Firefighters spend long spells with their arms raised, pulling ceilings, holding hose and working with tools overhead. Their shoulders tire first. A fire service wants a passive upper-body shoulder exoskeleton: a worn, unpowered support that takes part of the weight of the raised arms and passes it to the hips.

It is used outdoors in training and clearing-up, in rain, soot and sweat, but not inside a burning building. A gloved hand must be able to switch the support off on the opposite arm. The hanging arm must swing freely. An unworn set must be safe to carry. Everything soft must come off for washing. One model must fit the whole crew, and it mates with nothing but the wearer.

The maker is a small machine shop with a sewing bench. It can't pay for dedicated tooling for single parts, and sets are assembled by hand.

| Target or limit | Value |
|---|---|
| Volume | 50 sets a year |
| Mass | 4.5 kg at most |
| Support, arm level | 3.5 kg at each upper arm, with at least three strengths |
| Load at each upper arm | 70 N in use; 220 N without lasting damage |
| Hand forcing any end of travel | 150 N |
| Arm speed | up to 150°/s |
| Arm lift, from hanging | 30° back to 140° up |
| Direction of the raised arm | straight sideways to straight ahead |
| Height of wearer | 165 to 190 cm |
| Waist; upper-arm girth | 850 to 1,100 mm; 300 to 380 mm |
| Width, arms hanging | 750 mm at most |
| Cost of parts and shop time | €3,000 a set |

**Design reasoning**

The support has to reach the hips without pressing on the shoulders. Elastic straps over the shoulder would be light, but they pull down on the joint I am trying to relieve. So I need a stiff path: cuff, lifting joint, links, back frame, spine, belt.

**Following a shoulder that moves**

As an arm rises, its shoulder shifts in plan and the arm also changes heading. That makes two positions and one angle, so each side needs three upright hinges. With two, the heading would depend on where the shoulder is. A fixed hoop would suit one direction only.

The links are 115, 135 and 108 mm between axes. They fold behind the shoulder when the arm hangs, which keeps the width down. Upright hinges swing freely and still carry the lifting moment to the back.

With the arm raised ahead and outward, the cuff stands 0.48 m in plan from the middle hinge. The 70 N load gives about 33.5 N m there. The hinge shaft is 13.96 mm outside and 11.5 mm inside, with a section modulus of 144 mm³, so it sees 230 MPa. The 220 N load gives about 730 MPa, which is why the shafts are hardened and ground 420 stainless. Two flanged plastic bushes about 60 mm apart take the 33.5 N m at about 560 N each. In the outer hinge, 32 mm apart, they take 24 N m at about 760 N. The shaft's bore also drains the well above its head.

A hand at 0.3 m forces a hinge with 150 × 0.3 = 45 N m. A milled tongue at 12.6 mm radius takes that as 3.6 kN. Over its 2.6 by 6.5 mm end this is about 210 MPa, which 7075-T6 bears.

Welded tube links would save chips, but 7075 doesn't weld well and 6061 softens at the weld. I mill the links from 7075. The rear link has a 12 mm web and the truss link a 16 mm one. Each lift twists these webs, so the window corners are R5 in the rear link and R3.5 in the truss link.

**A lift that lets go when the arm hangs**

The lower cuff sits 222 mm from the lift axis at its longest. Holding 3.5 kg there takes 3.5 × 9.81 × 0.222 = 7.6 N m. A spring on a simple lever would give torque over nearly the whole swing, but a cam lets me choose where it acts. Mine is round from 40° back to 12° up, so the hanging arm is free. Then comes a 0.3 mm crest that holds an empty unit down, and then a fall of 18.8 mm to 160°.

With the arm level the cam gives 12.4 mm of leverage. A 700 N gas spring therefore makes 8.7 N m before its pressure rise is counted. I expect the force to reach about 850 N when squeezed. A coil spring that flat would need a rate near 8 N/mm, and so almost 90 mm of squeeze before it did any work. The gas spring is 109 mm long in all. At 150°/s its rod moves 2.6 × 12.4 = 32 mm/s, well inside its damped speed of 0.1 m/s.

Springs of 350, 450, 570 and 700 N give four strengths. The cartridge's threaded nose is 22.5 mm long and the spring is never squeezed more than 19.8 mm, so the end cap comes off unloaded.

The housing turns on two sealed 6902 bearings about 40 mm apart. With 220 N at the arm and the spring pushing, I estimate just under 1.2 kN on the worse one, against a static rating of about 2.2 kN. A finger on the crank meets a rubber buffer at each end of the 200° travel.

For switching off, a 34 mm knurled knob turns a steel hook through 50°. The hook catches a tooth on the spring's shoe and holds the spring off the cam. If the wearer chooses OFF with the arm up, the hook snaps in when the arm comes down. It can be released only while the arm hangs, because only then does the cam take the load off the hook.

**Getting the load to the hips**

From hip to shoulder is about 0.29 of a person's height, so the 25 cm range in the brief needs some 72 mm. The spine is a 24 mm tube sliding in a 30 mm one, with a snap button and five holes at 20 mm, which gives 80 mm. With the arms straight ahead, both cuffs at 70 N stand 0.36 m in front of it, making 50 N m. At the lower tube's button hole the modulus is about 427 mm³, so the nominal stress is 118 MPa. That is too much for 6061-T6, with its yield near 276 MPa, to bear again and again, so this tube is 7075-T6.

The back plate is 2 mm 7075, stiffened by a 6 mm mounting bar. The bar carries the spine socket and both post feet, and sends a rib up each horn of the plate. I cut both flat by laser and roll the curve.

**What touches the wearer**

The lower cuff carries the raised arm on a 2 mm aluminium cradle. Its R54 hollow fits arms up to 340 mm round. A 13 mm flat lip makes it reach 67 mm inward, past the centre of a 380 mm arm, whose radius is 60 mm. The cuff slides 45 mm on its rail in 15 mm steps.

The cost aim decides the shells. Moulded ones would need four tools, two cuffs for each hand, for 50 pieces a year each. Instead I cut 1.2 mm PP sheet flat and let the sewn cuff hold it round. Foam, cloth and webbing are also cut flat and sewn. For the same reason one post serves four places, and the post foot and the cam turn over for the left side.

The waist buckle adjusts on both halves, so it stays in the middle. Bearings, bushes, gas springs, buckles and screws are bought. There is no wiring; the only cords open the cuff buckles.

**Building and washing**

The back frame is screwed together first, then the spine and waist plate. Posts are clamped in, and the links hang in one after another, each kept by a shim and a circlip. The housing is filled from its open side and closed by its cover, and the gas spring goes in last.

The soft goods are finished on the bench. For washing, the belt comes off twelve screws, the back pad slips off the plate's legs and its two anchors unthread. The upper cuff comes off with one screw. The lower cuff slides off once its latch screw is out.

**Check against the brief**

- **Mass: missed.** Back and belt are 1.94 kg and the two arms 3.28 kg, about 5.2 kg in all, or some 16% over. I see no cheap way to shed 0.7 kg: will the fire service accept 5.2 kg and what the changes below add, or pay for a lighter frame?
- **Support: not yet shown with the arm held level.** With its pressure rise the strongest spring gives about 9.6 N m, against 7.6 for the arm and about 1 for the unit's own weight. At 0 °C the gas keeps 273/293 of its force, which leaves 8.9 N m before friction and the spring's tolerance. The torque must be measured cold, and a stronger charge chosen if it falls short. Three weaker springs make four strengths. Below about 60° and above about 120° the wearer carries more of the load himself. At 150°/s I expect about an eighth less support.
- **70 N in use: met on paper in the truss link, missed at the spine's button hole.** For repeated loads I allow a third of the yield, which is 168 MPa for 7075-T6. With a 12 mm web, a truss-link window corner would see up to 177 MPa, about 5% too much. The 16 mm web brings that to 177 × 12/16 = 133 MPa at most. The lower spine tube sees 118 MPa, 28% over the 92 that 6061-T6 would be allowed, but under 168. The edge of its button hole sees more than the nominal 118: about three times the plain tube's 90, or 270 MPa. It needs a thicker wall, and the tube must still be proved under repeated loading. The upper tube's holes, in 6061-T6, and the rear link's window corners are still to be worked out. The rear web also lets the cuff sag about 8 mm, and the truss web 8 × 12/16 = 6 mm at most.
- **220 N: met on paper in the truss link; the button hole fails here too, and the rear link is to be worked out and tested.** The same corner scales to 177 × 12/16 × 220/70 = 417 MPa at most, under the 503 MPa yield; a 12 mm web would see 556. With both arms loaded so, the lower spine tube sees a nominal 118 × 220/70 = 371 MPa, also under 503, where 6061-T6 would yield at 276. But the edge of its button hole would see about 850, so the thicker wall must be proved at this load too. So must the window corners of the rear link, which keeps its 12 mm web: keeping within 168 MPa in use is not enough here, as 168 × 220/70 = 528 MPa. Above 503 × 70/220 = 160 MPa in use, that web must grow.
- **150 N by hand: to be tested.** The tongues hold. The clamped posts' grip and the buffers need proof.
- **Arm speed: met,** 32 mm/s at the rod against 100.
- **Lift: met,** 160° up against 140°, and about 33° straight back, where the lower cuff meets the upper post, against 30°. The arm swings freely only to 12° up: if walkers reach the crest, the cam's round part must grow.
- **Direction: missed by about 7° at the sideways end** with the shoulder held still. It gets there if the shoulder moves some 20 mm back and out. Straight ahead is met. Link lengths and the outer hinge's stop must be worked out again, within the 750 mm width, and the link stresses with them.
- **Height: adjustment met,** 80 mm against 72. Fit is to be tried on wearers; a much narrower one may feel the links push at low headings.
- **Waist and arm girth: to be tested.** I expect 770 to 1,260 mm and 270 to 420 mm.
- **Width: met,** about 650 mm of the 750 with the links folded.
- **Cost: not costed.** Flat-cut shells, shared parts and the absence of moulds serve it. Parts and shop hours must be priced before release.
- **Rain, soot and sweat: not shown.** The bearings are sealed and the hinges drain, but the cam, shoe and hook are blackened steel in a housing without a gasket, and the spring's cap has no drain. Seals, a drain and rustproofing must be settled, then tried wet and sooty.

Switching with a glove is still to be tried. The need for an unworn set that is safe to carry is missed: it is safe only at OFF. If an empty unit is left ON and lifted past the crest, it flies to its top stop with about 1.5 J. The set must be put on and taken off at OFF. Before release, each unit must switch itself to OFF, and stay there, while its cuffs are empty. How an empty cuff works the hook has still to be worked out.

Not yet in the model that follows:

- Release waits for the self-acting OFF, the sideways reach, the spine's thicker wall, and the seals, drain and rustproofing.
- It also waits for the fire service's answer on the mass.

design.py (build123d, millimetres) builds the pieces and their assembly, and ends with product, the parts list, where each made piece names the folder of its shop programs. Its other words: bodies: what moves as one, the first standing still; joins: how the copies of a body hold; joints: a tree, each at 0 in the pose drawn; holds_by: the pair that keeps a setting, or hand, or load; stops: copies that meet at the end of a range; followers: pushed along until they touch; springs: their two ends; cables: drawn only; order: each copy with the way it comes from, and how far; show: about six seconds of the product at work; stands: false if it is held, hung or bolted down; slings: cloth or cord fast to two bodies; bends: pressed aside as the other moves; carries: the load of its use; yearly: how many are made in a year; spec: the ratings, loads, sizes and flows of such a product; tools: tool points with their payload. Part 1 of 4:

FILE: design.py
"""Passive two-shoulder assist exoskeleton. The wearer faces +y, and his right is +x."""

import functools
import math
from collections import namedtuple

from build123d import *


YEARLY = 50
PITCH = {3: 0.5, 4: 0.7, 5: 0.8, 6: 1}  # metric coarse threads
CLEAR = {3: 3.4, 4: 4.5, 5: 5.5}  # ISO 273 clearance holes
HEAD_ROOM = 10  # counterbore for an M5 head
CLINCH_SHANK, CLINCH_BODY = {5: 6.4}, {5: 8.7}  # self-clinching nuts
SINK = 2.24  # ISO 10642 head over its thread
LEAD_IN = 0.4
PRESS = 0.02  # by which a reamed hole is smaller than its pin
SEAT_FIT = 0.01  # and a seat than its bearing
END_PLAY = 0.1  # of a hinge, and of the lift in its bearings
TUBE_PLAY = 0.2  # of a drawn tube in a bore
BLEND = 6.5  # inside corners of the links in plan

# Back plate: its origin is on its rear face, level with the mounting bar
PLATE_T = 2
BAR_Z = 535
BACK_PATH = [(97, 32, 220)]  # flat, angle and radius of the forward curve
PLATE_EDGE = [(-31, 0), (-31, 40, 18), (-138, 40, 5), (-138, 64, 5), (-44, 64, 25), (-20, 82, 20), (26, 87, 60), (45, 97, 10), (66, 88, 50),
              (150, 90, 200), (200, 111, 200), (238, 132, 20), (272, 134, 8), (288, 76, 8), (250, 66, 60), (185, 72, 120), (128, 58, 70), (91, 22, 45), (91, 0)]  # up, out, radius
PLATE_SCREW_X, PLATE_SCREW_PITCH = 54, 24
SLIDE_AT, SLIDE_X, SLIDE_TILT = 46, 104, 15  # strap slides, past the curve
SLIDE_W, SLIDE_H, SLIDE_T, SLIDE_BAR, SLIDE_SLOT, SLIDE_STRAP = 53, 31, 2, 9, 4.5, 38
ANCHOR_SLOT = 4.5  # in the plate; narrower than the slide's bar, which pinches both legs of the webbing on its edges
ANCHOR_FOOT, ANCHOR_TAIL = 18, (26, -75, 14)  # the sewn end; flat, angle and radius of the free end

# Mounting bar, between plate and pad
BAR_T, BAR_HALF = 6, 126
BAR_TOP, HORN_RIB_TIP = 90, 10
HORN_RIB = [(BAR_TOP, 26, 30), (129, 64, 70)], [(123, 75, 80), (62, 24, 16)]  # inner and outer edge of the rib that runs up in front of each horn of the plate
HORN_SCREW_AT = -12  # under the strap slide's frame
BAR_EDGE = [(19, 24, 16), (19, 74, 10), (-14, BAR_HALF, 8), (-40, BAR_HALF, 5), (-40, 86, 8), (-19, 60, 15), (-19, 0)]  # its tongue carries the spine socket
BAR_WINDOW = (-11, 78, 21)  # from, to, width
BAR_HOLE = 16  # between each four screws

# Spine
SPINE_Y = -21
UPPER_D, LOWER_D, TUBE_WALL = 30, 24, 1.5
UPPER_Z, UPPER_L = 398, 225
LOWER_Z, LOWER_L = 278, 220
DETENT_Z, DETENT_D, DETENT_PITCH, DETENT_HOLES = 409, 6, 20, 5
DETENT_HOLE, BUTTON_HOLE = DETENT_D + 0.5, DETENT_D + 0.3
DETENT_SINK = 8  # lets a fingertip follow the button
SPINE_TRAVEL = DETENT_PITCH * (DETENT_HOLES - 1)
LINER_L, LINER_FLANGE, LINER_PLAY, SHANK_PLAY = 100, 3, 0.5, 0.3
PLUG_SHANK, PLUG_PIN, PLUG_BORE = 14, 3, 15
SOCKET_Z, SOCKET_H, SOCKET_D = 585, 42, 36
SOCKET_RING_D, SOCKET_RING_H, SOCKET_FOOT, SOCKET_CHAMFER = 41, 12, 8, 2
SOCKET_SCREW_X, SOCKET_SCREW_Z = 16.5, (7, 32)
SOCKET_PIN, SOCKET_PIN_Z = 5, 20
PLUG_HEAD = SOCKET_Z + SOCKET_PIN_Z - SOCKET_PIN / 2 - SPINE_TRAVEL - LOWER_Z - LOWER_L
SADDLE_W, SADDLE_H, SADDLE_DEEP = 43, 20, 13
FOOT_Z, FOOT_W, FOOT_H, FOOT_TOE, FOOT_TOE_T, FOOT_TOE_R = 300, 32, 38, 68, 6, 12
FOOT_POCKET = (26, 12, 4.5)
FOOT_PIN_Z, FOOT_SCREW_Z, FOOT_SCREW_X, FOOT_SEAT = 10, 29, 8, 5  # the three screws, from the foot's top

# Posts and the three upright hinges
POST_X, POST_Y, POST_Z = 108, -26, 495
POST_D, POST_H, SPIGOT_D = 30, 76, 28
COLLAR_D, COLLAR_H = 38, 24
EAR_W, EAR_REACH, CLAMP_AT, CLAMP_SEAT, SLIT = 22, 28, 21.5, 9, 4
POST_FOOT_W, POST_SCREW_PITCH = 34, 22
BUSH_BORE, BUSH_D, BUSH_L, BUSH_FLANGE, BUSH_T = 14, 16, 12, 22, 1  # flanged plain bush, two to a hinge
GAP = BUSH_T  # between the halves of a hinge
RECESS_D, RECESS = 23, 5  # under a barrel, for flange, shim and circlip
POST_RELIEF, RELIEF_Z, BARREL_RELIEF = 27, (27, 64), 24
WELL_D, SHAFT_GRIP = 24, 20  # the well over a shaft's head drains through the shaft
SHAFT_BORE, SHAFT_HEAD, SHAFT_PLAY, SHAFT_END, SHAFT_SINK = 11.5, (17, 1.5), 0.04, 0.4, 0.3
SHIM = (20, BUSH_BORE, 1)  # DIN 988
# Circlip DIN 471 14 x 1
EXTERNAL_CIRCLIP_T = 1  # ring thickness
EXTERNAL_CIRCLIP_LUG = 3.5  # height of the lugs, across the ring
EXTERNAL_CIRCLIP_B = 2.1  # ring's width opposite the gap
EXTERNAL_CIRCLIP_HOLE = 1.7  # plier holes
EXTERNAL_CIRCLIP_WIDE = 3.4  # width of a lug, along the ring
EXTERNAL_CIRCLIP_GROOVE = 13.4  # groove diameter
EXTERNAL_CIRCLIP_GAP = 3.3  # gap between the lugs, fitted
CLIP_SLOT = 1.1
STOP_R, TONGUE_W, TONGUE_H, TONGUE_SPAN, GROOVE_W = 12.6, 2.6, 7.5, 70, 3  # a tongue on each barrel ends its hinge's range in a groove
KEY_D, KEY_L, KEY_AT, KEY_Z = 3, 8, 9.5, 19  # it stands free in the collar's slit
J1_RANGE, J2_RANGE, J3_RANGE = (-40, 88), (-112, 48), (-125, 92)
UNFOLDED = -100  # the middle hinge, with the arm unit swung clear of the harness

# Links
BOSS_H = 40
REAR_L, REAR_RISE, REAR_WEB, REAR_ANGLE = 115, 60, 12, -77
TRUSS_L, TRUSS_WEB, TRUSS_ANGLE = 135, 16, 127
BARREL_Z, BARREL_H, TRUSS_RISE = 16, 48, 26
FLANGE, RIB = 4.5, 4
REAR_WINDOW_R, TRUSS_WINDOW_R = 5, 3.5  # each lift of the arm twists the webs, so their windows have wide corners
FRONT_L, FRONT_OUT, FRONT_T, FRONT_H, FRONT_ANGLE = 108, 11, 8, 30, 5
FRONT_KNEE, FRONT_DROP, HUB_D = 44, 17, 48
CAP_SEAT, CAP_T, CAP_SUNK, CAP_CHAMFER = 28, 4, 1.5, 1
SHAFT_SHORT = 0.5  # by which the crank's square stays under its cap
CAP_D = CAP_SEAT - 0.2

# Arm unit: z is the lift axis, 0 on the housing's outer face; the housing's x runs down its cartridge
LIFT, LIFT_LEAST, LIFT_MOST, HOUSING_LEAD = 10, -40, 160, 17  # from plumb
HOUSING_DEEP, HOUSING_WALL, HOUSING_EDGE_R, COVER_T = 39.5, 2, 3, 2.5
HOUSING_END, END_WALL, END_HALF = 108, 10, 24
HUB_BOSS_D, HUB_BOSS_H = 36, 8
SPRING_Y, SPRING_Z = -8, -22  # the line of roller, tappet and spring
SWITCH_X = 79
HOUSING_EDGE = [(-13, 37, 10), (-31.5, 8, 22), (-29.5, -18, 22), (2, -35, 22), (HOUSING_END, SPRING_Y - END_HALF, 5), (HOUSING_END, SPRING_Y + END_HALF, 5)]
HUB_BEARING = (15, 28, 7, 19.2)  # 6902: bore, outside, width, inner ring; one in the housing and one in the cover
HUB_Z, RING_T, RING_D, SHOULDER_D, COVER_LIP = 8.5, 2, 18, 24, 1
OUTER_BEARING_Z, INNER_BEARING_Z = HUB_Z - RING_T - HUB_BEARING[2], COVER_LIP + END_PLAY - HOUSING_DEEP - COVER_T
SQUARE, SQUARE_R, CRANK_BORE = 11.5, 1.8, (8, 36)
COVER_BOSS_D, COVER_RIB, COVER_TOP = 34, 9, -33.7
COVER_SCREWS = [(-9, 31.5), (16, -29.5), (102.5, SPRING_Y + 19), (102.5, SPRING_Y - 19)]
COVER_PINS, COVER_PIN, COVER_PIN_L = [(-1, 31.3), (25, -29.5)], 3, 8
ROOM_D, ROOM_END, ROOM_R, ISLAND_Z, LINTEL_Z = 55.6, HOUSING_END - END_WALL, 5.5, -15.5, -33.3
HOUSING_WELL = [(33, 26.9), (ROOM_END, 15.7), (ROOM_END, -30.3), (31, -32.2)]  # only the wall is left here
HOUSING_LOFT = [(4.5, 8), (4.5, 31.9), (45, 24.8)]

# The crank stands still with the front link; its finger ends the lift on two buffers and drives the cam
FINGER_ANGLE, FINGER_W, FINGER_R = 215, 9, 27
BUFFER_R, BUFFER_D, BUFFER_GRIP, BUFFER_STAND = 23, 12, 0.3, 4
CAM_PIN, CAM_PIN_L, CAM_PIN_R = 5, 16, 21

# The cam lets the hanging arm swing free, keeps the empty unit down behind a low crest, and then falls as a cosine
CAM_R, CAM_T, CAM_DWELL, CAM_CREST, CAM_RISE, CAM_FALL = 27, 5, 12, 24, 0.3, 18.5
CAM_HOLES, CAM_HOLE_R, CAM_HOLE = (-105, -35, 12), 17.5, 10
ROLLER_PIN, ROLLER_D, ROLLER_W, ROLLER_PIN_L = 5, 16, 12, 30  # NATR 5
TAPPET_W, TAPPET_L, TAPPET_R, TAPPET_PLAY, CHANNEL_WALLS = 17, 27, 4.5, 0.1, (4, 3)
SHOE_T, SHOE_FACE, SHOE_LOW, SHOE_HIGH, SHOE_LEG = 5, 15, -11, 18, 5.5  # the steel shoe between the spring's rod and the tappet, from the roller's pin
SHOE_PIN, SHOE_PIN_L, SHOE_PIN_AT, ROD_MOUTH = 4, 16, (19, 14), 11

# The white knob switches the support. At OFF a hook snaps behind the shoe's tooth as soon as the arm hangs, and keeps the spring off the cam
KNOB_D, KNOB_H, KNOB_CHAMFER, KNOB_GAP = 34, 7, 1.2, 0.2
SWITCH_THROW, MARK_D, MARK_DEEP, MARK_R = 50, 3, 0.5, (12.5, 21)  # a dot on the knob, and one on the housing at each end of its throw
SPINDLE_D, SPINDLE_PLAY, SPINDLE_TOP, KNOB_PIN, KNOB_PIN_L, KNOB_PIN_Z = 8, 0.04, 5.5, 2, 16, 3
SHELF_Z, SHELF_START, SHELF_HALF = -7.5, 70, 10  # the floor is thicker round the spindle
CATCH_T, CATCH_HUB, CATCH_R, CATCH_TIP, CATCH_THROAT, CATCH_BACK, CATCH_BLEND = 4, 11, 16.5, 0.8, 4.3, 12, 1.6
TOOTH_R, TOOTH_L, TOOTH_PLAY, CATCH_PLAY = 11, 4.5, 0.4, 0.25  # from the spindle with the arm hanging; play over the tooth and before it
CATCH_STOP, CATCH_STOP_L, CATCH_STOP_R, CATCH_STOP_ANGLE, CATCH_STOP_IN = 3, 8, 9.5, -35, 4.5
TOGGLE_PEAK, TOGGLE_SPAN, TOGGLE_FLANK = 7.7, 54, 8.2  # a sprung pin on this lobe throws the catch to the nearer end
TOGGLE_D, TOGGLE_L, TOGGLE_NOSE, TOGGLE_STROKE, TOGGLE_AT, TOGGLE_Z = 6, 20, 2.7, 2.5, 8.1, -10.6  # spring plunger M6 x 20
LUG_W, LUG_AT, LUG_Z = 11, 13, -16.5  # holds the plunger

# Gas spring without fittings, rod up when the arm hangs; 700 N give 9 N m with the arm level
GAS_L, GAS_STROKE, GAS_NEWTONS = 109, 30, 700  # the wearer sets his support by putting in one of 350, 450, 570 or 700 N
GAS_ROD, GAS_TUBE, GAS_BODY, GAS_PRELOAD = 8, 18, 72, 1
GAS_SPRING = f"gas spring {GAS_ROD}/{GAS_TUBE}, stroke {GAS_STROKE}, length {GAS_L}, {GAS_NEWTONS} N, plain ends, damped to 0.1 m/s over its whole stroke, any position"
CARTRIDGE_D, CARTRIDGE_END, END_CAP_L, END_CAP_FLOOR, KNURL_L = 32, 149, 28, 2.5, 18
NECK_THREAD, CAP_THREAD, FINE_PITCH, THREAD_RELIEF = 24, 28, 1.5, 3
CAP_THREAD_L = 22.5  # longer than the spring is ever squeezed, so the cap comes off unloaded
CARTRIDGE_GUIDE, CARTRIDGE_BORE, GUIDE_L = GAS_TUBE + 0.4, 23, 14

# Cuff rail and blocks, in mm below the lift axis
RAIL_W, RAIL_T, RAIL_START, RAIL_SCREWS = 26, 5, 28, (38, 61, 84)
RAIL_WINDOW = (132, 164, 10)  # from, to, width
BLOCK_L, BLOCK_W, BLOCK_BASE, RAIL_PLAY = 36, 31, 6, 0.3
BLOCK_NUTS, BLOCK_SCREW = (-12, 4), 13  # the upper cuff's tee nuts and the rail's screw, from the block's middle
TEE_D, TEE_L, TEE_FLANGE, TEE_T = 5.5, 4.5, 14, 0.8
FIXED_BLOCK, CRADLE_AT = 109, 222  # the lower cuff stands at its longest and slides up
SLIDER_NUTS, SLIDER_PLAY, SLIDER_LIP, SLIDER_MOUTH = (-11, 11), 0.4, 2, 20  # its T-slot takes the arm's prying
SLIDER_H = BLOCK_BASE + RAIL_T + SLIDER_PLAY + SLIDER_LIP
NOTCHES, NOTCH_PITCH, NOTCH_D, RAIL_SLOT = 4, 15, 10.3, 5.5  # a sprung knob stands in one of the rail's notches
CUFF_TRAVEL = NOTCH_PITCH * (NOTCHES - 1)
STUD_D, STUD_L, STUD_THREAD, STUD_HEAD, STUD_NECK = 5, 10, 8, (9, 4), (3, 2)  # shoulder screw 5 x 10, M4: it keeps the knob, and ends the slide
LATCH_D, LATCH_H, LATCH_RIM, LATCH_NECK, LATCH_NOSE, LATCH_IN, LATCH_FLOOR, LATCH_LIFT = 18, 9, 3, 13, 10, 2.5, 1, 3
LATCH_SPRING = {"wire": 0.5, "outer": 7, "active_coils": 3, "free_length": 11.5, "fitted_length": STUD_L - RAIL_T + LATCH_IN - LATCH_FLOOR}  # 3 to 5 N
SEAT_R, SEAT_LIP = 54, 13  # the lining in the cradle: a quarter circle for an arm 340 round, and a flat lip that reaches under one of 420
CRADLE_T, CRADLE_W = 2, (64, 44)  # at its root and its tip
CUFF_NEWTONS, SUPPORT_KG = 70, 3.5  # the wearer's arm and what it holds; the share that the spring lifts
PROOF_NEWTONS, HAND_NEWTONS = 220, 150  # on a cuff's mount; a hand's full force

# How far the screws go into their blind holes
SPINE_SCREW_IN, POST_SCREW_IN = 14 - BAR_T - PLATE_T, 14 - BAR_T
HUB_SCREW_IN, COVER_SCREW_IN = 16 - CAP_T, 10 - COVER_T

# Cloth: outlines are (place along the wrap, place across it, radius)
WEB, TUCK = 1, 1  # webbing, and the radius that it folds to
TAPE_T, TAPE_LAP, TAPE_ROLL = 0.3, 4.5, 1.6  # the binding of every pad: its thickness, its lap on each face, and how far it rolls out
CUFF_R, CUFF_FLAT = 40, 8
CLOTH_T, CUFF_FOAM_T, CUFF_SHELL_T = 0.5, 4, 1.2
CUFF_PAD_T = CLOTH_T + CUFF_FOAM_T
CUFF_OUT = CUFF_PAD_T + CUFF_SHELL_T + CLOTH_T
CUFF_FRONT, CUFF_TONGUE = 56, 70  # degrees that the wrap runs past its outer and its inner flat
UPPER_CUFF = [(CUFF_FRONT, 132, 8), (CUFF_FRONT, 58, 30), (0, 22, 40), (-44, 6, 15), (-60, -20, 18), (-102, -20, 18), (-108, 36, 80), (-96, 89, 15),
              (-180 - CUFF_TONGUE, 89, 12), (-180 - CUFF_TONGUE, 132, 12), (-140, 132, 60), (-82, 139, 40), (-28, 132, 40)]  # degrees round the arm, mm down it
LOWER_CUFF = [(CUFF_FRONT, 184, 8), (-22, 184, 40), (-78, 191, 40), (-135, 195, 30), (-178, 209, 25), (-180 - CUFF_TONGUE, 209, 28), (-180 - CUFF_TONGUE, 291, 35),
              (-178, 309, 60), (10, 309, 60), (CUFF_FRONT, 288, 15)]
SKIRT = [(-14, 134, 6), (-78, 138, 40), (-135, 134, 20), (-168, 218, 6), (-48, 204, 4), (-48, 180, 3), (-14, 179, 6)]  # it rides over the upper cuff when the lower one slides up
SKIRT_T, SKIRT_AT = 2, -20
UPPER_RIVET, LOWER_RIVET, RIVET_D = (-27, 120), (-53, 154), 4
CUFF_STRAP, UPPER_STRAP_AT, LOWER_STRAP_AT, CUFF_BUCKLE_AT = 20, 111, 241, 11
CORD_D, CORD_L = 2, 24
BAND_W, BAND_T, BAND_R, BAND_AT, BAND_IN = 60, 2, 39, 438, 16
TETHER_W, TETHER_AT = 20, 286
LOOP_W, LOOP_R, LOOP_AT = 25, 13, 208

PAD_FOAM_T = 5
PAD_T = PAD_FOAM_T + 2 * CLOTH_T  # of the back pad and the shoulder pads
BACK_PAD_AT = PLATE_T + BAR_T
BACK_PAD_EDGE = [(-152, 0), (-152, 83, 20), (-24, 85, 60), (24, 96, 80), (75, 124, 80), (170, 133, 200), (240, 143, 60), (281, 151, 8), (301, 76, 18), (236, 30, 50), (236, 0)]
POCKET_AT, POCKET_H, POCKET_HEM = -137, 20, 7
HANGER_AT = 128
SHOULDER_STRAP = 25
SHOULDER_TOP, SHOULDER_SLOPE = (124, 132, 804), 15
SHOULDER_WIDTHS, SHOULDER_RADII = (70, 70, 62, 50, 42), (40, 55, 35)
CHEST_Y, CHEST_Z, CHEST_LEAN, CHEST_PAD_AT = 245, 680, 20, 38
CHEST_PATH = [(90, -10, 20)]
CHEST_BUCKLE_X, KEEPER_X = -47, 2
WEBBING_TOP, SHOULDER_BAND, SHOULDER_BAND_HEM = 55, 20, 9  # a band across each pad covers the webbing's upper end
GLIDE_W, GLIDE_L, GLIDE_H, GLIDE_BAR, GLIDE_SLOT = 32, 34, 6, 3, 4  # it sets the chest strap's height on the shoulder webbing
GLIDE_EYE = GLIDE_W / 2 + GLIDE_SLOT + GLIDE_BAR
LADDER_Z, LADDER_OUT, TAIL_LEAN = 496, 17, 4
LADDER_L, LADDER_W, LADDER_H, LADDER_BAR, LADDER_PULL_BAR = 40, 32, 6, 4, 22

BELT_Y, BELT_Z = 26, 260
BELT_PATH = [(39, -16, 20), (90, -74, 56), (60, -45, 56), (42, -45, 56)]  # inner face, from the middle of the back
SOFT_T, FIRM_T, BELT_SHELL_T, WAIST_T = 3, 5, 1, 2
BELT_PAD_T = CLOTH_T + SOFT_T + FIRM_T
BELT_OUT = BELT_PAD_T + BELT_SHELL_T + WAIST_T
BELT_TOP, BELT_LOW, LOBE_AT = 62, -68, 25
WING_EDGE = [(2, 15, 78, 60), (2, 62, 76, 60), (3, 10, 56, 40), (3, 42, 28, 6), (3, 42, -28, 6), (3, 5, -48, 40), (2, 45, -54, 60),
             (1, 104, -60, 10), (1, 88, -74, 25), (1, 60, -90, 25), (1, 34, -88, 14)]  # flat, place along it, height, radius
WAIST_END, WAIST_H = 42, 88
WAIST_SCREWS, WAIST_ROWS = (11, 23, 35), (6, -33)
WAIST_SPARE = 3  # a free hole at the inner end of each row
NUT_STRIP_W = 9
WAIST_SLOT_X, WAIST_SLOT_Z, WAIST_SLOT = 27, -12, (44, 5)
WAIST_STRAP, TAB_W, UPPER_TAB, LOWER_TAB = 50, 25, 19, 9
TAIL_GAP, CHEST_TAIL = 0.2, 60  # spare webbing by which a strap is let out
WAIST_TAIL, WAIST_RETURN, WAIST_KEEPER = 42, 30, 14  # each waist strap's tail runs so many degrees round the belt and folds back into a keeper: for waists of 770 to 1260
CUFF_TAIL, TAIL_RETURN = 36, 18  # a cuff strap's tail folds back so far along the inner flat: 150 long, for arms to 420 round

# Buckles by strap width: width, thickness, length, socket, slot, bar, wall, mouth, slots in the socket (with two it adjusts, as the plug does)
Buckle = namedtuple("Buckle", "w h length socket slot bar wall ring slots", defaults=(1,))
BUCKLES = {20: Buckle(26, 7.5, 42, 27, 3.2, 2.8, 1.3, 5), 25: Buckle(31, 8, 49, 31, 3.5, 3.2, 1.4, 6), 50: Buckle(57, 10, 82, 55, 4.6, 5, 1.8, 9, 2)}

UP = (Align.CENTER, Align.CENTER, Align.MIN)
DOWN = (Align.CENTER, Align.CENTER, Align.MAX)
FLIP = Rot(180, 0, 0)


# ---------------------------------------------------------------- outlines and holes

def polar(radius, angle):
    return Vector(radius, 0).rotate(Axis.Z, angle)


def frame(origin, x, z):
    return Plane(origin, x_dir=x, z_dir=z).location


def facing(origin, z):
    return Plane(origin, z_dir=z).location


def outline(corners):
    """The face within corners (x, y) or (x, y, radius); a radius shrinks to what its sides leave it."""
    points, count = [Vector(c[0], c[1]) for c in corners], len(corners)
    sides = [(points[k - 1] - p, points[(k + 1) % count] - p) for k, p in enumerate(points)]
    wanted = [c[2] / math.tan(math.radians(a.get_angle(b)) / 2) if len(c) > 2 else 0 for c, (a, b) in zip(corners, sides)]
    ends, edges = [], []
    for k, (back, on) in enumerate(sides):
        reach = wanted[k] and wanted[k] * min(1, back.length / (wanted[k] + wanted[k - 1]), on.length / (wanted[k] + wanted[(k + 1) % count]))
        ends.append((points[k] + back.normalized() * reach, points[k] + on.normalized() * reach))
        if reach > 1e-6:
            edges.append(Edge.make_tangent_arc(ends[k][0], -back, ends[k][1]))
    edges += [Edge.make_line(ends[k - 1][1], ends[k][0]) for k in range(count) if (ends[k - 1][1] - ends[k][0]).length > 1e-6]
    face = Face(Wire(edges))
    return face if face.normal_at().Z > 0 else -face


def both_halves(edge):
    """An edge from the x axis round to it again, and its mirror image."""
    return [*edge[1:-1], *[(c[0], -c[1], *c[2:]) for c in edge[-2:0:-1]]]


def window(start, end, wide):
    return outline([(x, side * wide / 2, 4) for x, side in ((start, -1), (end, -1), (end, 1), (start, 1))])


def on_circle(vertices, centre, diameter):
    return [v for v in vertices if abs(math.dist((v.X, v.Y), centre) - diameter / 2) < 1e-4 and abs(v.Y - centre[1]) > 1e-4]


def turned(*profile):
    """A solid of revolution about z from (diameter, z) points."""
    return Solid.revolve(Face(Wire.make_polygon([(d / 2, 0, z) for d, z in profile])), 360, Axis.Z)


def thread_depths(d, engaged):
    """How deep a blind hole is tapped and drilled for a screw that goes in so far."""
    return round(engaged + 1.5 * PITCH[d], 1), round(engaged + 3 * PITCH[d] + 0.2, 1)


def tapped(d, engaged):
    thread, drilled = thread_depths(d, engaged)
    return turned((0, 0), (d, 0), (d, -thread), (d - PITCH[d], -thread), (d - PITCH[d], -drilled), (0, -drilled))


def seat(d, deep):
    """A round seat below z = 0 with its lead-in."""
    return turned((0, 0), (d + 2 * LEAD_IN, 0), (d, -LEAD_IN), (d, -deep), (0, -deep))


def mirrored(shape):
    with BuildPart() as left:
        mirror(shape, about=Plane.XZ)
    return left.part


# ---------------------------------------------------------------- blanks that are bent or draped

Bend = namedtuple("Bend", "start angle radius")  # start: where its zone begins in the flat, x across the zone; radius: inside
Blank = namedtuple("Blank", "face thick ahead behind", defaults=((), ()))  # bends toward +x and toward -x


def k_factor(radius, thick):
    return 0.38 if radius <= thick else 0.43 if radius <= 3 * thick else 0.5


def allowance(bend, thick):
    return math.radians(abs(bend.angle)) * (bend.radius + k_factor(bend.radius, thick) * thick)


def swing(angle, radius):
    """From the start of a curve to its end; it turns toward +z if the angle is positive."""
    centre = Pos(0, 0, math.copysign(radius, angle))
    return centre * Rot(0, -angle, 0) * centre.inverse()


def past(bend, thick):
    """What a bend does to the flat beyond it."""
    return bend.start * swing(bend.angle, bend.radius + thick * (bend.angle > 0)) * Pos(-allowance(bend, thick), 0) * bend.start.inverse()


def after(path):
    """The frame at the end of a path of (flat, angle, radius)."""
    return functools.reduce(lambda place, step: place * Pos(step[0], 0) * swing(*step[1:]), path, Location())


def layer(path, lift, thick):
    """The steps (flat, angle, inside radius) of a sheet that lies lift above a path."""
    return [(flat, angle, radius - lift - thick if angle > 0 else radius + lift) for flat, angle, radius in path]


def bends(steps, thick, start=Location()):
    out = []
    for flat, angle, radius in steps:
        out.append(Bend(start * Pos(flat, 0), angle, radius))
        start = out[-1].start * Pos(allowance(out[-1], thick), 0)
    return out


def backward(steps, thick):
    return bends(steps, thick, Rot(0, 0, 180))


def developed(steps, thick):
    return sum(flat + allowance(Bend(None, angle, radius), thick) for flat, angle, radius in steps)


def jog(flat, drop, angle, radius, thick):
    """Two bends that set a strip down by drop."""
    slant = (drop - (2 * radius + thick) * (1 - math.cos(math.radians(angle)))) / math.sin(math.radians(abs(angle)))
    return [(flat, angle, radius), (slant, -angle, radius)]


def draped(place, planes, thick):
    """The bends that lead a strip from place over each (plane, inside radius), and the frames of its flats."""
    out, frames = [], [place]
    for target, radius in planes:
        plane = Plane(frames[-1].inverse() * target)
        way, angle = Vector(plane.z_dir.X, plane.z_dir.Y).normalized(), math.acos(plane.z_dir.Z)
        reach = plane.z_dir.dot(plane.origin) / math.sin(angle) - radius * math.tan(angle / 2)
        out.append(Bend(frame(way * reach, way, (0, 0, 1)), -math.degrees(angle), radius))
        frames.append(frames[-1] * past(out[-1], thick))
    return out, frames


def ribbon(middle, widths, end_radius, radius=200):
    """The face of a strap along a line of points."""
    ways = [((middle[min(k + 1, len(middle) - 1)] - p).normalized() if k < len(middle) - 1 else Vector()) + ((p - middle[k - 1]).normalized() if k else Vector()) for k, p in enumerate(middle)]
    radii = [end_radius, *[radius] * (len(middle) - 2), end_radius]
    left, right = ([(*tuple(p + way.normalized().rotate(Axis.Z, turn) * (w / 2))[:2], r) for p, way, w, r in zip(middle, ways, widths, radii)] for turn in (90, -90))
    return outline(right + left[::-1])


def between(face, start, x0, x1):
    """The faces of a flat that lie between two lines across start's x."""
    found = face & (start * outline([(x0, -2000), (x1, -2000), (x1, 2000), (x0, 2000)]))
    return found.faces() if found else []


def rolled(face, bend, thick):
    """The solid that a face in a bend's zone becomes, in the bend's own frame."""
    width, box, way = allowance(bend, thick), face.bounding_box(), math.copysign(1, bend.angle)
    centre = bend.radius + thick if way > 0 else -bend.radius
    square = abs(face.area - width * box.size.Y) < 1e-4
    low, high = (box.min.Y, box.max.Y) if square else (box.min.Y - 1, box.max.Y + 1)
    ring = Solid.revolve(Face(Wire.make_polygon([(0, low, 0), (0, high, 0), (0, high, thick), (0, low, thick)])), abs(bend.angle), Axis((0, 0, centre), (0, -way, 0)))
    if square:
        return [ring]
    rate = math.radians(abs(bend.angle)) / width

    def wrapped(edge, z):
        count = 2 if edge.geom_type == GeomType.LINE and abs((edge @ 0).X - (edge @ 1).X) < 1e-6 else 9 + int(edge.length / 5)
        points = [Vector(abs(z - centre) * math.sin(p.X * rate), p.Y, centre + (z - centre) * math.cos(p.X * rate)) for p in (edge @ (k / (count - 1)) for k in range(count))]
        return Edge.make_line(*points) if count == 2 else Edge.make_spline(points, parameters=list(range(count)))

    rim = [part for e in face.edges() if not any(all(abs((e @ t).X - x) < 1e-5 for t in (0, 0.5, 1)) for x in (0, width))
           for part in ([e.trim(0, 0.5), e.trim(0.5, 1)] if e.is_closed else [e])]
    knife = Compound([Face.make_surface_from_curves(wrapped(e, -0.4), wrapped(e, thick + 0.4)) for e in rim])

    def kept(solid):
        skin = max(solid.faces().filter_by(GeomType.CYLINDER), key=lambda f: f.area)
        corners, triangles = skin.tessellate(0.2)
        a, b, c = max(([corners[k] for k in t] for t in triangles), key=lambda t: (t[1] - t[0]).cross(t[2] - t[0]).length)
        p = (a + b + c) / 3
        return face.is_inside((math.atan2(p.X, way * (centre - p.Z)) % math.tau / rate, p.Y, 0))

    return [s for s in ring.split(knife, keep=Keep.ALL) if kept(s)]


def formed(blank):
    """A blank with all its bends made."""
    solids, base = [], blank.face.faces()
    for chain in (blank.ahead, blank.behind):
        rest, place = base, Location()
        for k, bend in enumerate(chain):
            width = allowance(bend, blank.thick)
            before, zone, rest = ([f for face in rest for f in between(face, bend.start, *span)] for span in ((-2000, 0), (0, width), (width, 2000)))
            if k:
                solids += [place * Solid.extrude(f, (0, 0, blank.thick)) for f in before]
            else:
                base = before
            solids += [place * bend.start * s for f in zone for s in rolled(bend.start.inverse() * f, bend, blank.thick)]
            place *= past(bend, blank.thick)
        solids += [place * Solid.extrude(f, (0, 0, blank.thick)) for f in rest if chain]
    solids += [Solid.extrude(f, (0, 0, blank.thick)) for f in base]
    return solids[0].fuse(*solids[1:], tol=1e-4) if len(solids) > 1 else solids[0]


def sheet_piece(blank):
    with BuildPart() as piece:
        add(formed(blank))
    return piece.part


def on_blank(blank, point):
    """The frame that a point of the flat comes to when the blank is formed."""
    for chain in (blank.ahead, blank.behind):
        place = None
        for bend in chain:
            inside, width = (bend.start.inverse() * Pos(point)).position.X, allowance(bend, blank.thick)
            if inside <= 1e-9:
                break
            place = (place or Location()) * past(bend._replace(angle=bend.angle * min(inside / width, 1)), blank.thick)
        if place:
            return place * Pos(point)
    return Pos(point)


def binding(blank, step=9):
    """Tape that is folded round the rim of a pad and sewn through all its layers."""
    high, rim, stations = blank.thick, blank.face.outer_wire(), []
    corners = [(-TAPE_LAP, high + TAPE_T), (-TAPE_LAP, high), (0, high), (0, 0), (-TAPE_LAP, 0), (-TAPE_LAP, -TAPE_T)]
    roll = [(0, -TAPE_T), (0.8 * TAPE_ROLL, 0.15 * high), (TAPE_ROLL, high / 2), (0.8 * TAPE_ROLL, 0.85 * high), (0, high + TAPE_T)]
    section = Wire([*Wire.make_polygon([roll[-1], *corners, roll[0]], close=False).edges(), Edge.make_spline([Vector(p) for p in roll], tangents=[Vector(1, 0), Vector(-1, 0)])])
    for edge in rim.order_edges():
        count = max(2, math.ceil(edge.length / (step if edge.geom_type == GeomType.LINE else min(step, edge.radius / 3))))
        stations += [(edge @ ((k + 0.5) / count), edge % ((k + 0.5) / count)) for k in range(count) if edge.length > 1.5]
    first = max(range(len(stations)), key=lambda k: (stations[k][0] - stations[k - 1][0]).length)
    stations = stations[first:] + stations[:first]
    seam, way = (stations[0][0] + stations[-1][0]) / 2, (stations[0][0] - stations[-1][0]).normalized()
    turn = 1 if blank.face.is_inside(seam + way.rotate(Axis.Z, 90)) else -1
    ends = [(seam + way * (side * 0.1), way) for side in (1, -1)]
    with BuildPart() as tape:
        add(Solid.make_loft([on_blank(blank, p) * frame((0, 0, 0), t.rotate(Axis.Z, -90 * turn), t * -turn) * section for p, t in (ends[0], *stations, ends[1])]))
    return tape.part


def strap_blank(width, ahead, ahead_end, behind, behind_end, thick=WEB):
    """A plain length of webbing: its bends each way, and the flat that follows them."""
    x0, x1 = -developed(behind, thick) - behind_end, developed(ahead, thick) + ahead_end
    return Blank(outline([(x0, -width / 2), (x1, -width / 2), (x1, width / 2), (x0, width / 2)]), thick, bends(ahead, thick), backward(behind, thick))


def round_bar(bar, high):
    """Steps of a strap that runs under a buckle's bar, up behind it and back over it, and the flat that brings it down on itself."""
    slope = 20
    return [(bar, 90, TUCK), (high - WEB - 2 * TUCK, 90, TUCK), (bar + 1, slope, TUCK)], (high - WEB - 0.5) / math.sin(math.radians(slope))


def buckle_loop(strap):
    return round_bar(BUCKLES[strap].bar, 0.8 * BUCKLES[strap].h)


def buckle_tail(strap):
    """Steps of a strap that goes round a buckle's bar and lies back along itself."""
    return [*buckle_loop(strap)[0][:2], *jog(BUCKLES[strap].bar + 1, 0.8 * BUCKLES[strap].h - WEB - TAIL_GAP, 20, TUCK, WEB)]


# ---------------------------------------------------------------- frames of the right side

BACK = frame((0, -PLATE_T, BAR_Z), (0, 0, 1), (0, 1, 0))
BACK_TOP = BACK * after(BACK_PATH)
SLIDE = BACK_TOP * Pos(SLIDE_AT, SLIDE_X) * Rot(0, 0, SLIDE_TILT)
BELT = frame((0, BELT_Y, BELT_Z), (1, 0, 0), (0, -1, 0))
BELT_FLATS = [BELT * after(BELT_PATH[:k]) for k in range(len(BELT_PATH) + 1)]
BELT_FRONT = frame((0, BELT_FLATS[4].position.Y + BELT_OUT, BELT_Z), (1, 0, 0), (0, 1, 0))
LADDER = BELT_FLATS[3] * Pos(BELT_PATH[3][0] / 2, LADDER_Z - BELT_Z, BELT_OUT + WEB + LADDER_OUT) * Rot(0, 0, -90)
CHEST = Pos(0, CHEST_Y, CHEST_Z) * Rot(CHEST_LEAN - 90, 0, 0)
GLIDE = CHEST * after(CHEST_PATH) * Pos(CHEST_PAD_AT, 0, -WEB)
CHEST_PAD = GLIDE * Rot(0, 0, 90)
SHOULDER = BACK_TOP * Pos(SLIDE_AT, SLIDE_X + 4, BACK_PAD_AT + 2 * PAD_T) * Rot(0, 0, SLIDE_TILT) * FLIP

COLLAR_1 = Pos(POST_X, POST_Y, POST_Z) * Rot(0, 0, -90)
REAR = Pos(POST_X, POST_Y, POST_Z + POST_H + GAP) * Rot(0, 0, REAR_ANGLE)
COLLAR_2 = REAR * Pos(REAR_L, 0, REAR_RISE)
TRUSS = COLLAR_2 * Pos(0, 0, POST_H + GAP) * Rot(0, 0, TRUSS_ANGLE)
BARREL = TRUSS * Pos(TRUSS_L, 0, BARREL_Z)
FRONT = BARREL * Pos(0, 0, BARREL_H + GAP) * Rot(0, 0, FRONT_ANGLE)
HUB = frame((FRONT_L, -FRONT_OUT, 0), (0, 0, -1), (0, -1, 0))  # on the front link: x hangs down, z points outward
CRANK = FRONT * HUB * Rot(0, 0, HOUSING_LEAD)
HOUSING = CRANK * Rot(0, 0, LIFT)
SPRING = HOUSING * frame((0, SPRING_Y, SPRING_Z), (0, 0, 1), (1, 0, 0))  # z runs down the cartridge
RAIL = FRONT * HUB * Rot(0, 0, LIFT) * Pos(0, 0, -HOUSING_DEEP - COVER_T) * FLIP
RAIL_FACE = RAIL * FLIP  # on the rail's outer face
CUFF = RAIL_FACE * Pos(0, 0, -RAIL_T - BLOCK_BASE - CUFF_SHELL_T - CUFF_PAD_T) * Rot(0, 0, 90)  # inside the cuff: x forward, y up
SWITCH = Pos(SWITCH_X, SPRING_Y)  # on the housing, as the next three
CATCH_TOP = SHELF_Z - END_PLAY
CATCH_STOP_AT = tuple((SWITCH * Pos(polar(CATCH_STOP_R, CATCH_STOP_ANGLE))).position)[:2]
TOGGLE = SWITCH * frame((0, TOGGLE_AT, TOGGLE_Z), (1, 0, 0), (0, -1, 0))


# ---------------------------------------------------------------- back frame

PLATE_SCREWS = [(up * PLATE_SCREW_PITCH / 2, side * PLATE_SCREW_X + out * PLATE_SCREW_PITCH / 2) for side in (1, -1) for out in (-1, 1) for up in (-1, 1)]
SPINE_SCREWS = [(z - BAR_Z, side * SOCKET_SCREW_X) for z in (BAR_Z, *[SOCKET_Z + z for z in SOCKET_SCREW_Z]) for side in (1, -1)]  # two into the saddle, four into the socket
POST_SCREWS = [(POST_Z + COLLAR_H / 2 - BAR_Z, side * POST_X + out * POST_SCREW_PITCH / 2) for side in (1, -1) for out in (-1, 1)]
HORN_SCREWS = [after(BACK_PATH) * Pos(SLIDE_AT, side * SLIDE_X) * Rot(0, 0, side * SLIDE_TILT) * Pos(HORN_SCREW_AT, 0) for side in (1, -1)]


def back_plate_blank():
    steps = layer(BACK_PATH, 0, PLATE_T)
    with BuildSketch() as flat:
        add(outline(both_halves(PLATE_EDGE)))
        with Locations(PLATE_SCREWS):
            Circle(CLEAR[5] / 2, mode=Mode.SUBTRACT)
        with Locations(SPINE_SCREWS):
            Circle(CLEAR[4] / 2, mode=Mode.SUBTRACT)
        for side in (1, -1):  # slots for the slides' webbing
            with Locations((developed(steps, PLATE_T) + SLIDE_AT, side * SLIDE_X)):
                RectangleRounded(ANCHOR_SLOT, SLIDE_STRAP + 2, 1, rotation=side * SLIDE_TILT, mode=Mode.SUBTRACT)
    return Blank(flat.face(), PLATE_T, bends(steps, PLATE_T))


def make_back_plate():
    with BuildPart() as plate:
        add(formed(back_plate_blank()))
        with Locations([place * FLIP for place in HORN_SCREWS]):
            CounterSinkHole(CLEAR[3] / 2, SINK * 3 / 2, 2 * PLATE_T, counter_sink_angle=90)
    return plate.part


def mounting_bar_blank():
    steps = layer(BACK_PATH, PLATE_T, BAR_T)
    screw = Pos(developed(steps, BAR_T) + SLIDE_AT, SLIDE_X) * Rot(0, 0, SLIDE_TILT) * Pos(HORN_SCREW_AT, 0)
    tip = [(*tuple((screw * Pos(HORN_RIB_TIP / 2 + 1, side * HORN_RIB_TIP / 2)).position)[:2], 4) for side in (-1, 1)]
    with BuildSketch() as flat:
        add(outline(both_halves([(BAR_TOP, 0), *HORN_RIB[0], *tip, *HORN_RIB[1], *BAR_EDGE])))
        add(window(*BAR_WINDOW), mode=Mode.SUBTRACT)
        with GridLocations(0, 2 * PLATE_SCREW_X, 1, 2):
            Circle(BAR_HOLE / 2, mode=Mode.SUBTRACT)
    return Blank(flat.face(), BAR_T, bends(steps, BAR_T))


def make_mounting_bar():  # its two ribs are rolled to the plate's curve
    with BuildPart() as bar:
        add(formed(mounting_bar_blank()))
        with Locations(PLATE_SCREWS):
            Hole(5 / 2)
        with Locations([Pos(0, 0, -PLATE_T) * place for place in HORN_SCREWS]):
            Hole(3 / 2)
        for d, places in ((4, SPINE_SCREWS), (5, POST_SCREWS)):
            with Locations([(*p, BAR_T) for p in places]):
                CounterSinkHole(CLEAR[d] / 2, SINK * d / 2, counter_sink_angle=90)
    return bar.part


def strap_slide_blank():
    with BuildSketch() as flat:
        RectangleRounded(SLIDE_H, SLIDE_W, 7)
        with GridLocations(SLIDE_BAR + SLIDE_SLOT, 0, 2, 1):
            RectangleRounded(SLIDE_SLOT, SLIDE_STRAP + 2, 1, mode=Mode.SUBTRACT)
    return Blank(flat.face(), SLIDE_T)


def make_strap_slide():
    return sheet_piece(strap_slide_blank())


SOCKET_BACK = -PLATE_T - SPINE_Y  # from the spine's axis to the plate
SOCKET_BORE = UPPER_Z + UPPER_L - SOCKET_Z


def socket_plan(d):
    """A round nose that flares to the foot on the plate."""
    corner = Vector(SADDLE_W / 2, SOCKET_BACK - SOCKET_FOOT)
    nose = polar(d / 2, math.degrees(math.atan2(corner.Y, corner.X) - math.acos(d / 2 / corner.length)))
    half = [(nose.X, nose.Y), (corner.X, corner.Y), (corner.X, SOCKET_BACK)]
    with BuildSketch() as plan:
        with BuildLine():
            Polyline(*half, *[(-x, y) for x, y in half[::-1]])
            ThreePointArc((-nose.X, nose.Y), (0, -d / 2), (nose.X, nose.Y))
        make_face()
    return plan.sketch


def make_spine_socket():
    with BuildPart() as socket:
        extrude(socket_plan(SOCKET_D), SOCKET_H, dir=(0, 0, 1))
        chamfer(socket.faces().sort_by(Axis.Z)[-1].edges(), SOCKET_CHAMFER)
        extrude(socket_plan(SOCKET_RING_D), SOCKET_RING_H, dir=(0, 0, 1))  # the ring round its mouth
        add(FLIP * seat(UPPER_D + TUBE_PLAY, SOCKET_BORE), mode=Mode.SUBTRACT)
        with Locations([facing((side * SOCKET_SCREW_X, SOCKET_BACK, z), (0, 1, 0)) for side in (1, -1) for z in SOCKET_SCREW_Z]):
            add(tapped(4, SPINE_SCREW_IN), mode=Mode.SUBTRACT)
        with Locations(facing((0, SOCKET_BACK, SOCKET_PIN_Z), (0, 1, 0))):
            Hole((SOCKET_PIN - PRESS) / 2)
    return socket.part


def saddle_plan():
    with BuildSketch() as plan:
        with Locations((0, SOCKET_BACK - SADDLE_DEEP / 2)):
            RectangleRounded(SADDLE_W, SADDLE_DEEP, 2)
        Circle(UPPER_D / 2, mode=Mode.SUBTRACT)
    return plan.sketch


def make_spine_saddle():
    with BuildPart() as saddle:
        extrude(saddle_plan(), SADDLE_H / 2, both=True)
        with Locations([facing((side * SOCKET_SCREW_X, SOCKET_BACK, 0), (0, 1, 0)) for side in (1, -1)]):
            add(tapped(4, SPINE_SCREW_IN), mode=Mode.SUBTRACT)
    return saddle.part


# ---------------------------------------------------------------- spine

REARWARD = (0, -1, 0)
DETENTS = [DETENT_Z - UPPER_Z + k * DETENT_PITCH for k in range(DETENT_HOLES)]
PLUG_PIN_Z = LOWER_L - PLUG_SHANK / 2
FOOT_BACK = BELT_Y - BELT_OUT - SPINE_Y  # from the spine's axis to the waist plate


def make_upper_tube():
    with BuildPart() as tube:
        with BuildSketch():
            Circle(UPPER_D / 2)
            Circle(UPPER_D / 2 - TUBE_WALL, mode=Mode.SUBTRACT)
        extrude(amount=UPPER_L)
        with Locations([facing((0, 0, z), REARWARD) for z in DETENTS]):
            add(turned((0, 0), (DETENT_HOLE, 0), (DETENT_HOLE, (UPPER_D - DETENT_SINK + DETENT_HOLE) / 2), (DETENT_SINK, UPPER_D / 2), (0, UPPER_D / 2)), mode=Mode.SUBTRACT)
        with Locations(facing((0, 0, SOCKET_Z + SOCKET_PIN_Z - UPPER_Z), REARWARD)):
            Hole(SOCKET_PIN / 2)
    return tube.part


def make_lower_tube():
    with BuildPart() as tube:
        with BuildSketch():
            Circle(LOWER_D / 2)
            Circle(LOWER_D / 2 - TUBE_WALL, mode=Mode.SUBTRACT)
        extrude(amount=LOWER_L)
        with Locations(facing((0, 0, DETENT_Z - LOWER_Z), REARWARD)):
            Cylinder(BUTTON_HOLE / 2, LOWER_D, align=UP, mode=Mode.SUBTRACT)
        for z, d in ((FOOT_Z - FOOT_PIN_Z - LOWER_Z, CLEAR[5]), (PLUG_PIN_Z, PLUG_PIN - PRESS)):
            with Locations(facing((0, 0, z), REARWARD)):
                Hole(d / 2)
    return tube.part


def make_spine_liner():
    outside, bore = UPPER_D - 2 * TUBE_WALL - SHANK_PLAY, LOWER_D + LINER_PLAY
    with BuildPart() as liner:
        add(turned((bore + 1, -LINER_FLANGE), (UPPER_D, -LINER_FLANGE), (UPPER_D, 0), (outside, 0), (outside, LINER_L), (bore, LINER_L), (bore, 0.5 - LINER_FLANGE)))
        with BuildSketch(Plane.XZ):  # the button's way
            SlotCenterPoint((0, DETENTS[2]), (0, DETENTS[0]), DETENT_D + 1)
        extrude(amount=UPPER_D, mode=Mode.SUBTRACT)
    return liner.part


PLUG_SHANK_D, PLUG_HEAD_D = LOWER_D - 2 * TUBE_WALL - SHANK_PLAY, UPPER_D - 2 * TUBE_WALL - LINER_PLAY
SPINE_PLUG = [(PLUG_SHANK_D - 1, -PLUG_SHANK), (PLUG_SHANK_D, 0.5 - PLUG_SHANK), (PLUG_SHANK_D, 0), (PLUG_HEAD_D, 0), (PLUG_HEAD_D, PLUG_HEAD - 1), (PLUG_HEAD_D - 2, PLUG_HEAD)]


def make_spine_plug():
    with BuildPart() as plug:
        add(turned((PLUG_BORE, -PLUG_SHANK), *SPINE_PLUG, (PLUG_BORE, PLUG_HEAD)))
        with Locations(facing((0, 0, -PLUG_SHANK / 2), REARWARD)):
            Hole(PLUG_PIN / 2)
    return plug.part


def foot_plan():
    with BuildSketch() as plan:
        Circle(FOOT_W / 2)
        Rectangle(FOOT_W, FOOT_BACK, align=(Align.CENTER, Align.MIN))
    return plan.sketch


def foot_pocket():
    return Pos(0, FOOT_BACK - FOOT_POCKET[1] / 2 - 3) * outline([(x * FOOT_POCKET[0] / 2, y * FOOT_POCKET[1] / 2, FOOT_POCKET[2]) for x, y in ((-1, -1), (1, -1), (1, 1), (-1, 1))])


def make_spine_foot():
    with BuildPart() as foot:
        extrude(foot_plan(), FOOT_H, dir=(0, 0, -1))
        with BuildSketch(Plane.XZ.offset(-FOOT_BACK)):  # the toe that bears on the plate
            add(outline([(-FOOT_W / 2, 0), (-FOOT_W / 2, -FOOT_TOE, FOOT_TOE_R), (FOOT_W / 2, -FOOT_TOE, FOOT_TOE_R), (FOOT_W / 2, 0)]))
        extrude(amount=FOOT_TOE_T)
        add(seat(LOWER_D + TUBE_PLAY, FOOT_Z - LOWER_Z), mode=Mode.SUBTRACT)
        extrude(foot_pocket(), FOOT_Z - LOWER_Z, dir=(0, 0, -1), mode=Mode.SUBTRACT)
        with Locations([facing((side * FOOT_SCREW_X, -FOOT_SEAT, -FOOT_SCREW_Z), REARWARD) for side in (1, -1)]):
            Hole(CLEAR[5] / 2)
            Cylinder(HEAD_ROOM / 2, FOOT_W, align=UP, mode=Mode.SUBTRACT)
        with Locations(facing((0, 1 - FOOT_W / 2, -FOOT_PIN_Z), REARWARD)):
            Cylinder(HEAD_ROOM / 2, 2, align=UP, mode=Mode.SUBTRACT)
            Cylinder(CLEAR[5] / 2, FOOT_W / 2, align=DOWN, mode=Mode.SUBTRACT)
        with Locations(facing((0, 0, -FOOT_PIN_Z), REARWARD)):
            Cylinder(5 / 2, FOOT_BACK - FOOT_POCKET[1], align=DOWN, mode=Mode.SUBTRACT)
    return foot.part


# ---------------------------------------------------------------- posts and links

KEY_ANGLE = -90  # a collar's ears and slit, and so its post's key and tongue
HEAD_SEAT = SHAFT_HEAD[0] + 0.5
GROOVE_OVER = TONGUE_SPAN / 2 - math.degrees((GROOVE_W - TONGUE_W) / 2 / STOP_R)

def collar_plan(x, stem):
    """A collar at x with its ears, blended into a stem."""
    with BuildSketch() as plan:
        add(stem)
        with Locations((x, 0)):
            Circle(COLLAR_D / 2)
        add(outline([(x - EAR_W / 2, 0), (x - EAR_W / 2, -EAR_REACH, 2), (x + EAR_W / 2, -EAR_REACH, 2), (x + EAR_W / 2, 0)]))
        fillet([v for v in on_circle(plan.vertices(), (x, 0), COLLAR_D) if v.Y < 0 or v.X < x], BLEND)
    return plan.sketch


def collar_cuts():
    """Bore, slit and clamp screw of a collar that stands on z = 0."""
    with BuildPart() as cuts:
        add(Pos(0, 0, COLLAR_H) * seat(SPIGOT_D, COLLAR_H))
        Box(SLIT, EAR_REACH, COLLAR_H, align=(Align.CENTER, Align.MAX, Align.MIN))
        with Locations(facing((0, -CLAMP_AT, COLLAR_H / 2), (1, 0, 0))):
            Cylinder(5 / 2, COLLAR_D / 2, align=DOWN)
            Cylinder(CLEAR[5] / 2, CLAMP_SEAT, align=UP)
        with Locations(facing((CLAMP_SEAT, -CLAMP_AT, COLLAR_H / 2), (1, 0, 0))):
            Cylinder(HEAD_ROOM / 2, CLAMP_SEAT, align=UP)
    return cuts.part


def groove_angles(tongue_angle, travel):
    """Where the ends of a stop groove lie under a boss."""
    return tongue_angle - travel[1] - GROOVE_OVER, tongue_angle - travel[0] + GROOVE_OVER


REAR_GROOVE = groove_angles(KEY_ANGLE - 90 - REAR_ANGLE, J1_RANGE)
TRUSS_GROOVE = groove_angles(KEY_ANGLE - TRUSS_ANGLE, J2_RANGE)
FRONT_GROOVE = groove_angles(180 - FRONT_ANGLE, J3_RANGE)


def arc_slot(radius, width, start, end):
    with BuildSketch() as slot:
        SlotArc(Edge.make_three_point_arc(*[polar(radius, a) for a in (start, (start + end) / 2, end)]), width)
    return slot.sketch


def boss_cuts(high, groove):
    """Shaft hole, seat for the shaft's head, well and stop groove of a link's boss."""
    with BuildPart() as cuts:
        add(Pos(0, 0, high) * seat(WELL_D, high - SHAFT_GRIP - SHAFT_HEAD[1]))
        with Locations((0, 0, SHAFT_GRIP)):
            Cylinder(HEAD_SEAT / 2, SHAFT_HEAD[1], align=UP)
            add(seat(BUSH_BORE, SHAFT_GRIP))
        extrude(arc_slot(STOP_R, GROOVE_W, *groove), TONGUE_H, dir=(0, 0, 1))
    return cuts.part


def tongue_plan(angle=0):
    return arc_slot(STOP_R, TONGUE_W, angle - TONGUE_SPAN / 2, angle + TONGUE_SPAN / 2)


LOWER_SEAT = [(RECESS_D, 0), (RECESS_D, RECESS), (BUSH_D + 2 * LEAD_IN, RECESS), (BUSH_D, RECESS + LEAD_IN)]


def barrel_bore(high, relief, start, end):
    """The seats of a hinge's two bushes and the relief between them."""
    return turned((0, 0), *LOWER_SEAT, (BUSH_D, start), (relief, start), (relief, end), (BUSH_D, end), (BUSH_D, high - LEAD_IN), (BUSH_D + 2 * LEAD_IN, high), (0, high))


def windows(low, high, nodes, radius):
    """Triangles between two chords; nodes are (chord, share of its length)."""
    points = [(low, high)[chord][0] + ((low, high)[chord][1] - (low, high)[chord][0]) * share for chord, share in nodes]
    faces = []
    for a, b, c in zip(points, points[1:], points[2:]):
        sides = [(b - c).length, (c - a).length, (a - b).length]
        centre, inside = (a * sides[0] + b * sides[1] + c * sides[2]) / sum(sides), (b - a).cross(c - a).length / sum(sides)
        faces.append(outline([(*tuple(centre + (p - centre) * (1 - RIB / 2 / inside))[:2], radius) for p in (a, b, c)]))
    return faces


def web_side(end, low, high, knee):
    """A link seen from the side: it leaves its boss and rises to lie between low and high at knee."""
    foot = POST_D / 2 + 3
    return outline([(-POST_D, 0), (foot, 0, 8), (knee, low, 8), (end + POST_D, low), (end + POST_D, high), (knee + 2, high, 8), (foot, BOSS_H, 8), (-POST_D, BOSS_H)])


REAR_KNEE, TRUSS_KNEE = REAR_L - 24, TRUSS_L - 22


def rear_windows():
    edge = FLANGE * math.sqrt(2) - RIB / 2
    return windows((Vector(20, 2 + edge), Vector(REAR_KNEE, REAR_RISE + edge)), (Vector(20, BOSS_H + 1 - edge), Vector(REAR_KNEE, REAR_RISE + COLLAR_H - 2 - edge)),
                   [(0, 0), (1, 0), (0, 0.55), (1, 0.8)], REAR_WINDOW_R)


def truss_windows():
    edge = FLANGE - RIB / 2
    return windows((Vector(18, edge), Vector(TRUSS_KNEE + 3, TRUSS_RISE + 1 + edge)), (Vector(18, BOSS_H - edge), Vector(TRUSS_KNEE + 3, BARREL_Z + BARREL_H - edge)),
                   [(0, 0), (1, 0), (0, 0.33), (1, 0.5), (0, 0.75), (1, 1), (0, 1)], TRUSS_WINDOW_R)


def post_foot_plan():
    return collar_plan(0, outline([(POST_Y, -POST_FOOT_W / 2, 1), (-EAR_W / 2, -POST_FOOT_W / 2, BLEND), (-EAR_W / 2, 3 - EAR_REACH), (0, 3 - EAR_REACH),
                                   (0, POST_FOOT_W / 2), (POST_Y, POST_FOOT_W / 2, 1)]))


def make_post_foot():
    with BuildPart() as foot:
        extrude(post_foot_plan(), COLLAR_H, dir=(0, 0, 1))
        add(collar_cuts(), mode=Mode.SUBTRACT)
        add(FLIP * seat(SPIGOT_D, 1), mode=Mode.SUBTRACT)  # it is turned over for the left side
        with Locations([facing((POST_Y, side * POST_SCREW_PITCH / 2, COLLAR_H / 2), (-1, 0, 0)) for side in (1, -1)]):
            add(tapped(5, POST_SCREW_IN), mode=Mode.SUBTRACT)
    return foot.part


POST_PROFILE = [(SPIGOT_D - 1.04, 0), (SPIGOT_D - 0.04, 0.5), (SPIGOT_D - 0.04, COLLAR_H), (POST_D, COLLAR_H), (POST_D, POST_H - 0.2), (POST_D - 0.4, POST_H)]


def make_post():
    with BuildPart() as post:
        add(turned((0, 0), *POST_PROFILE, (0, POST_H)))
        add(barrel_bore(POST_H, POST_RELIEF, *RELIEF_Z), mode=Mode.SUBTRACT)
        extrude(Pos(0, 0, POST_H) * tongue_plan(), TONGUE_H, dir=(0, 0, 1))
        with Locations(facing((0, 0, KEY_Z), (1, 0, 0))):
            Cylinder((KEY_D - PRESS) / 2, POST_D, align=UP, mode=Mode.SUBTRACT)
    return post.part


def rear_plan():
    with BuildSketch() as stem:
        Circle(POST_D / 2)
        Rectangle(REAR_L, REAR_WEB, align=(Align.MIN, Align.CENTER))
        fillet(on_circle(stem.vertices(), (0, 0), POST_D), BLEND)
    return collar_plan(REAR_L, stem.sketch)


def rear_side():
    return web_side(REAR_L, REAR_RISE, REAR_RISE + COLLAR_H, REAR_KNEE)


@functools.cache
def make_right_rear_link():
    with BuildPart() as link:
        extrude(rear_plan(), REAR_RISE + COLLAR_H, dir=(0, 0, 1))
        with BuildSketch(Plane.XZ):
            add(rear_side())
            add(rear_windows(), mode=Mode.SUBTRACT)
        extrude(amount=EAR_REACH + 1, both=True, mode=Mode.INTERSECT)
        add(boss_cuts(BOSS_H, REAR_GROOVE), mode=Mode.SUBTRACT)
        add(Pos(REAR_L, 0, REAR_RISE) * collar_cuts(), mode=Mode.SUBTRACT)
    return link.part


def truss_plan():
    with BuildSketch() as plan:
        with Locations((0, 0), (TRUSS_L, 0)):
            Circle(POST_D / 2)
        Rectangle(TRUSS_L, TRUSS_WEB, align=(Align.MIN, Align.CENTER))
        fillet(on_circle(plan.vertices(), (0, 0), POST_D) + on_circle(plan.vertices(), (TRUSS_L, 0), POST_D), BLEND)
    return plan.sketch


def truss_side():
    return web_side(TRUSS_L, TRUSS_RISE, BARREL_Z + BARREL_H, TRUSS_KNEE)


@functools.cache
def make_right_truss_link():
    top = BARREL_Z + BARREL_H
    with BuildPart() as link:
        extrude(truss_plan(), top, dir=(0, 0, 1))
        with BuildSketch(Plane.XZ):
            add(truss_side())
            add(truss_windows(), mode=Mode.SUBTRACT)
        extrude(amount=POST_D, both=True, mode=Mode.INTERSECT)
        add(boss_cuts(BOSS_H, TRUSS_GROOVE), mode=Mode.SUBTRACT)
        with Locations((TRUSS_L, 0, BARREL_Z)):
            Cylinder(SPIGOT_D / 2, TRUSS_RISE - BARREL_Z, align=UP)
            add(barrel_bore(BARREL_H, BARREL_RELIEF, RECESS + BUSH_L, BARREL_H - BUSH_L), mode=Mode.SUBTRACT)
        extrude(Pos(TRUSS_L, 0, top) * tongue_plan(180), TONGUE_H, dir=(0, 0, 1))
    return link.part
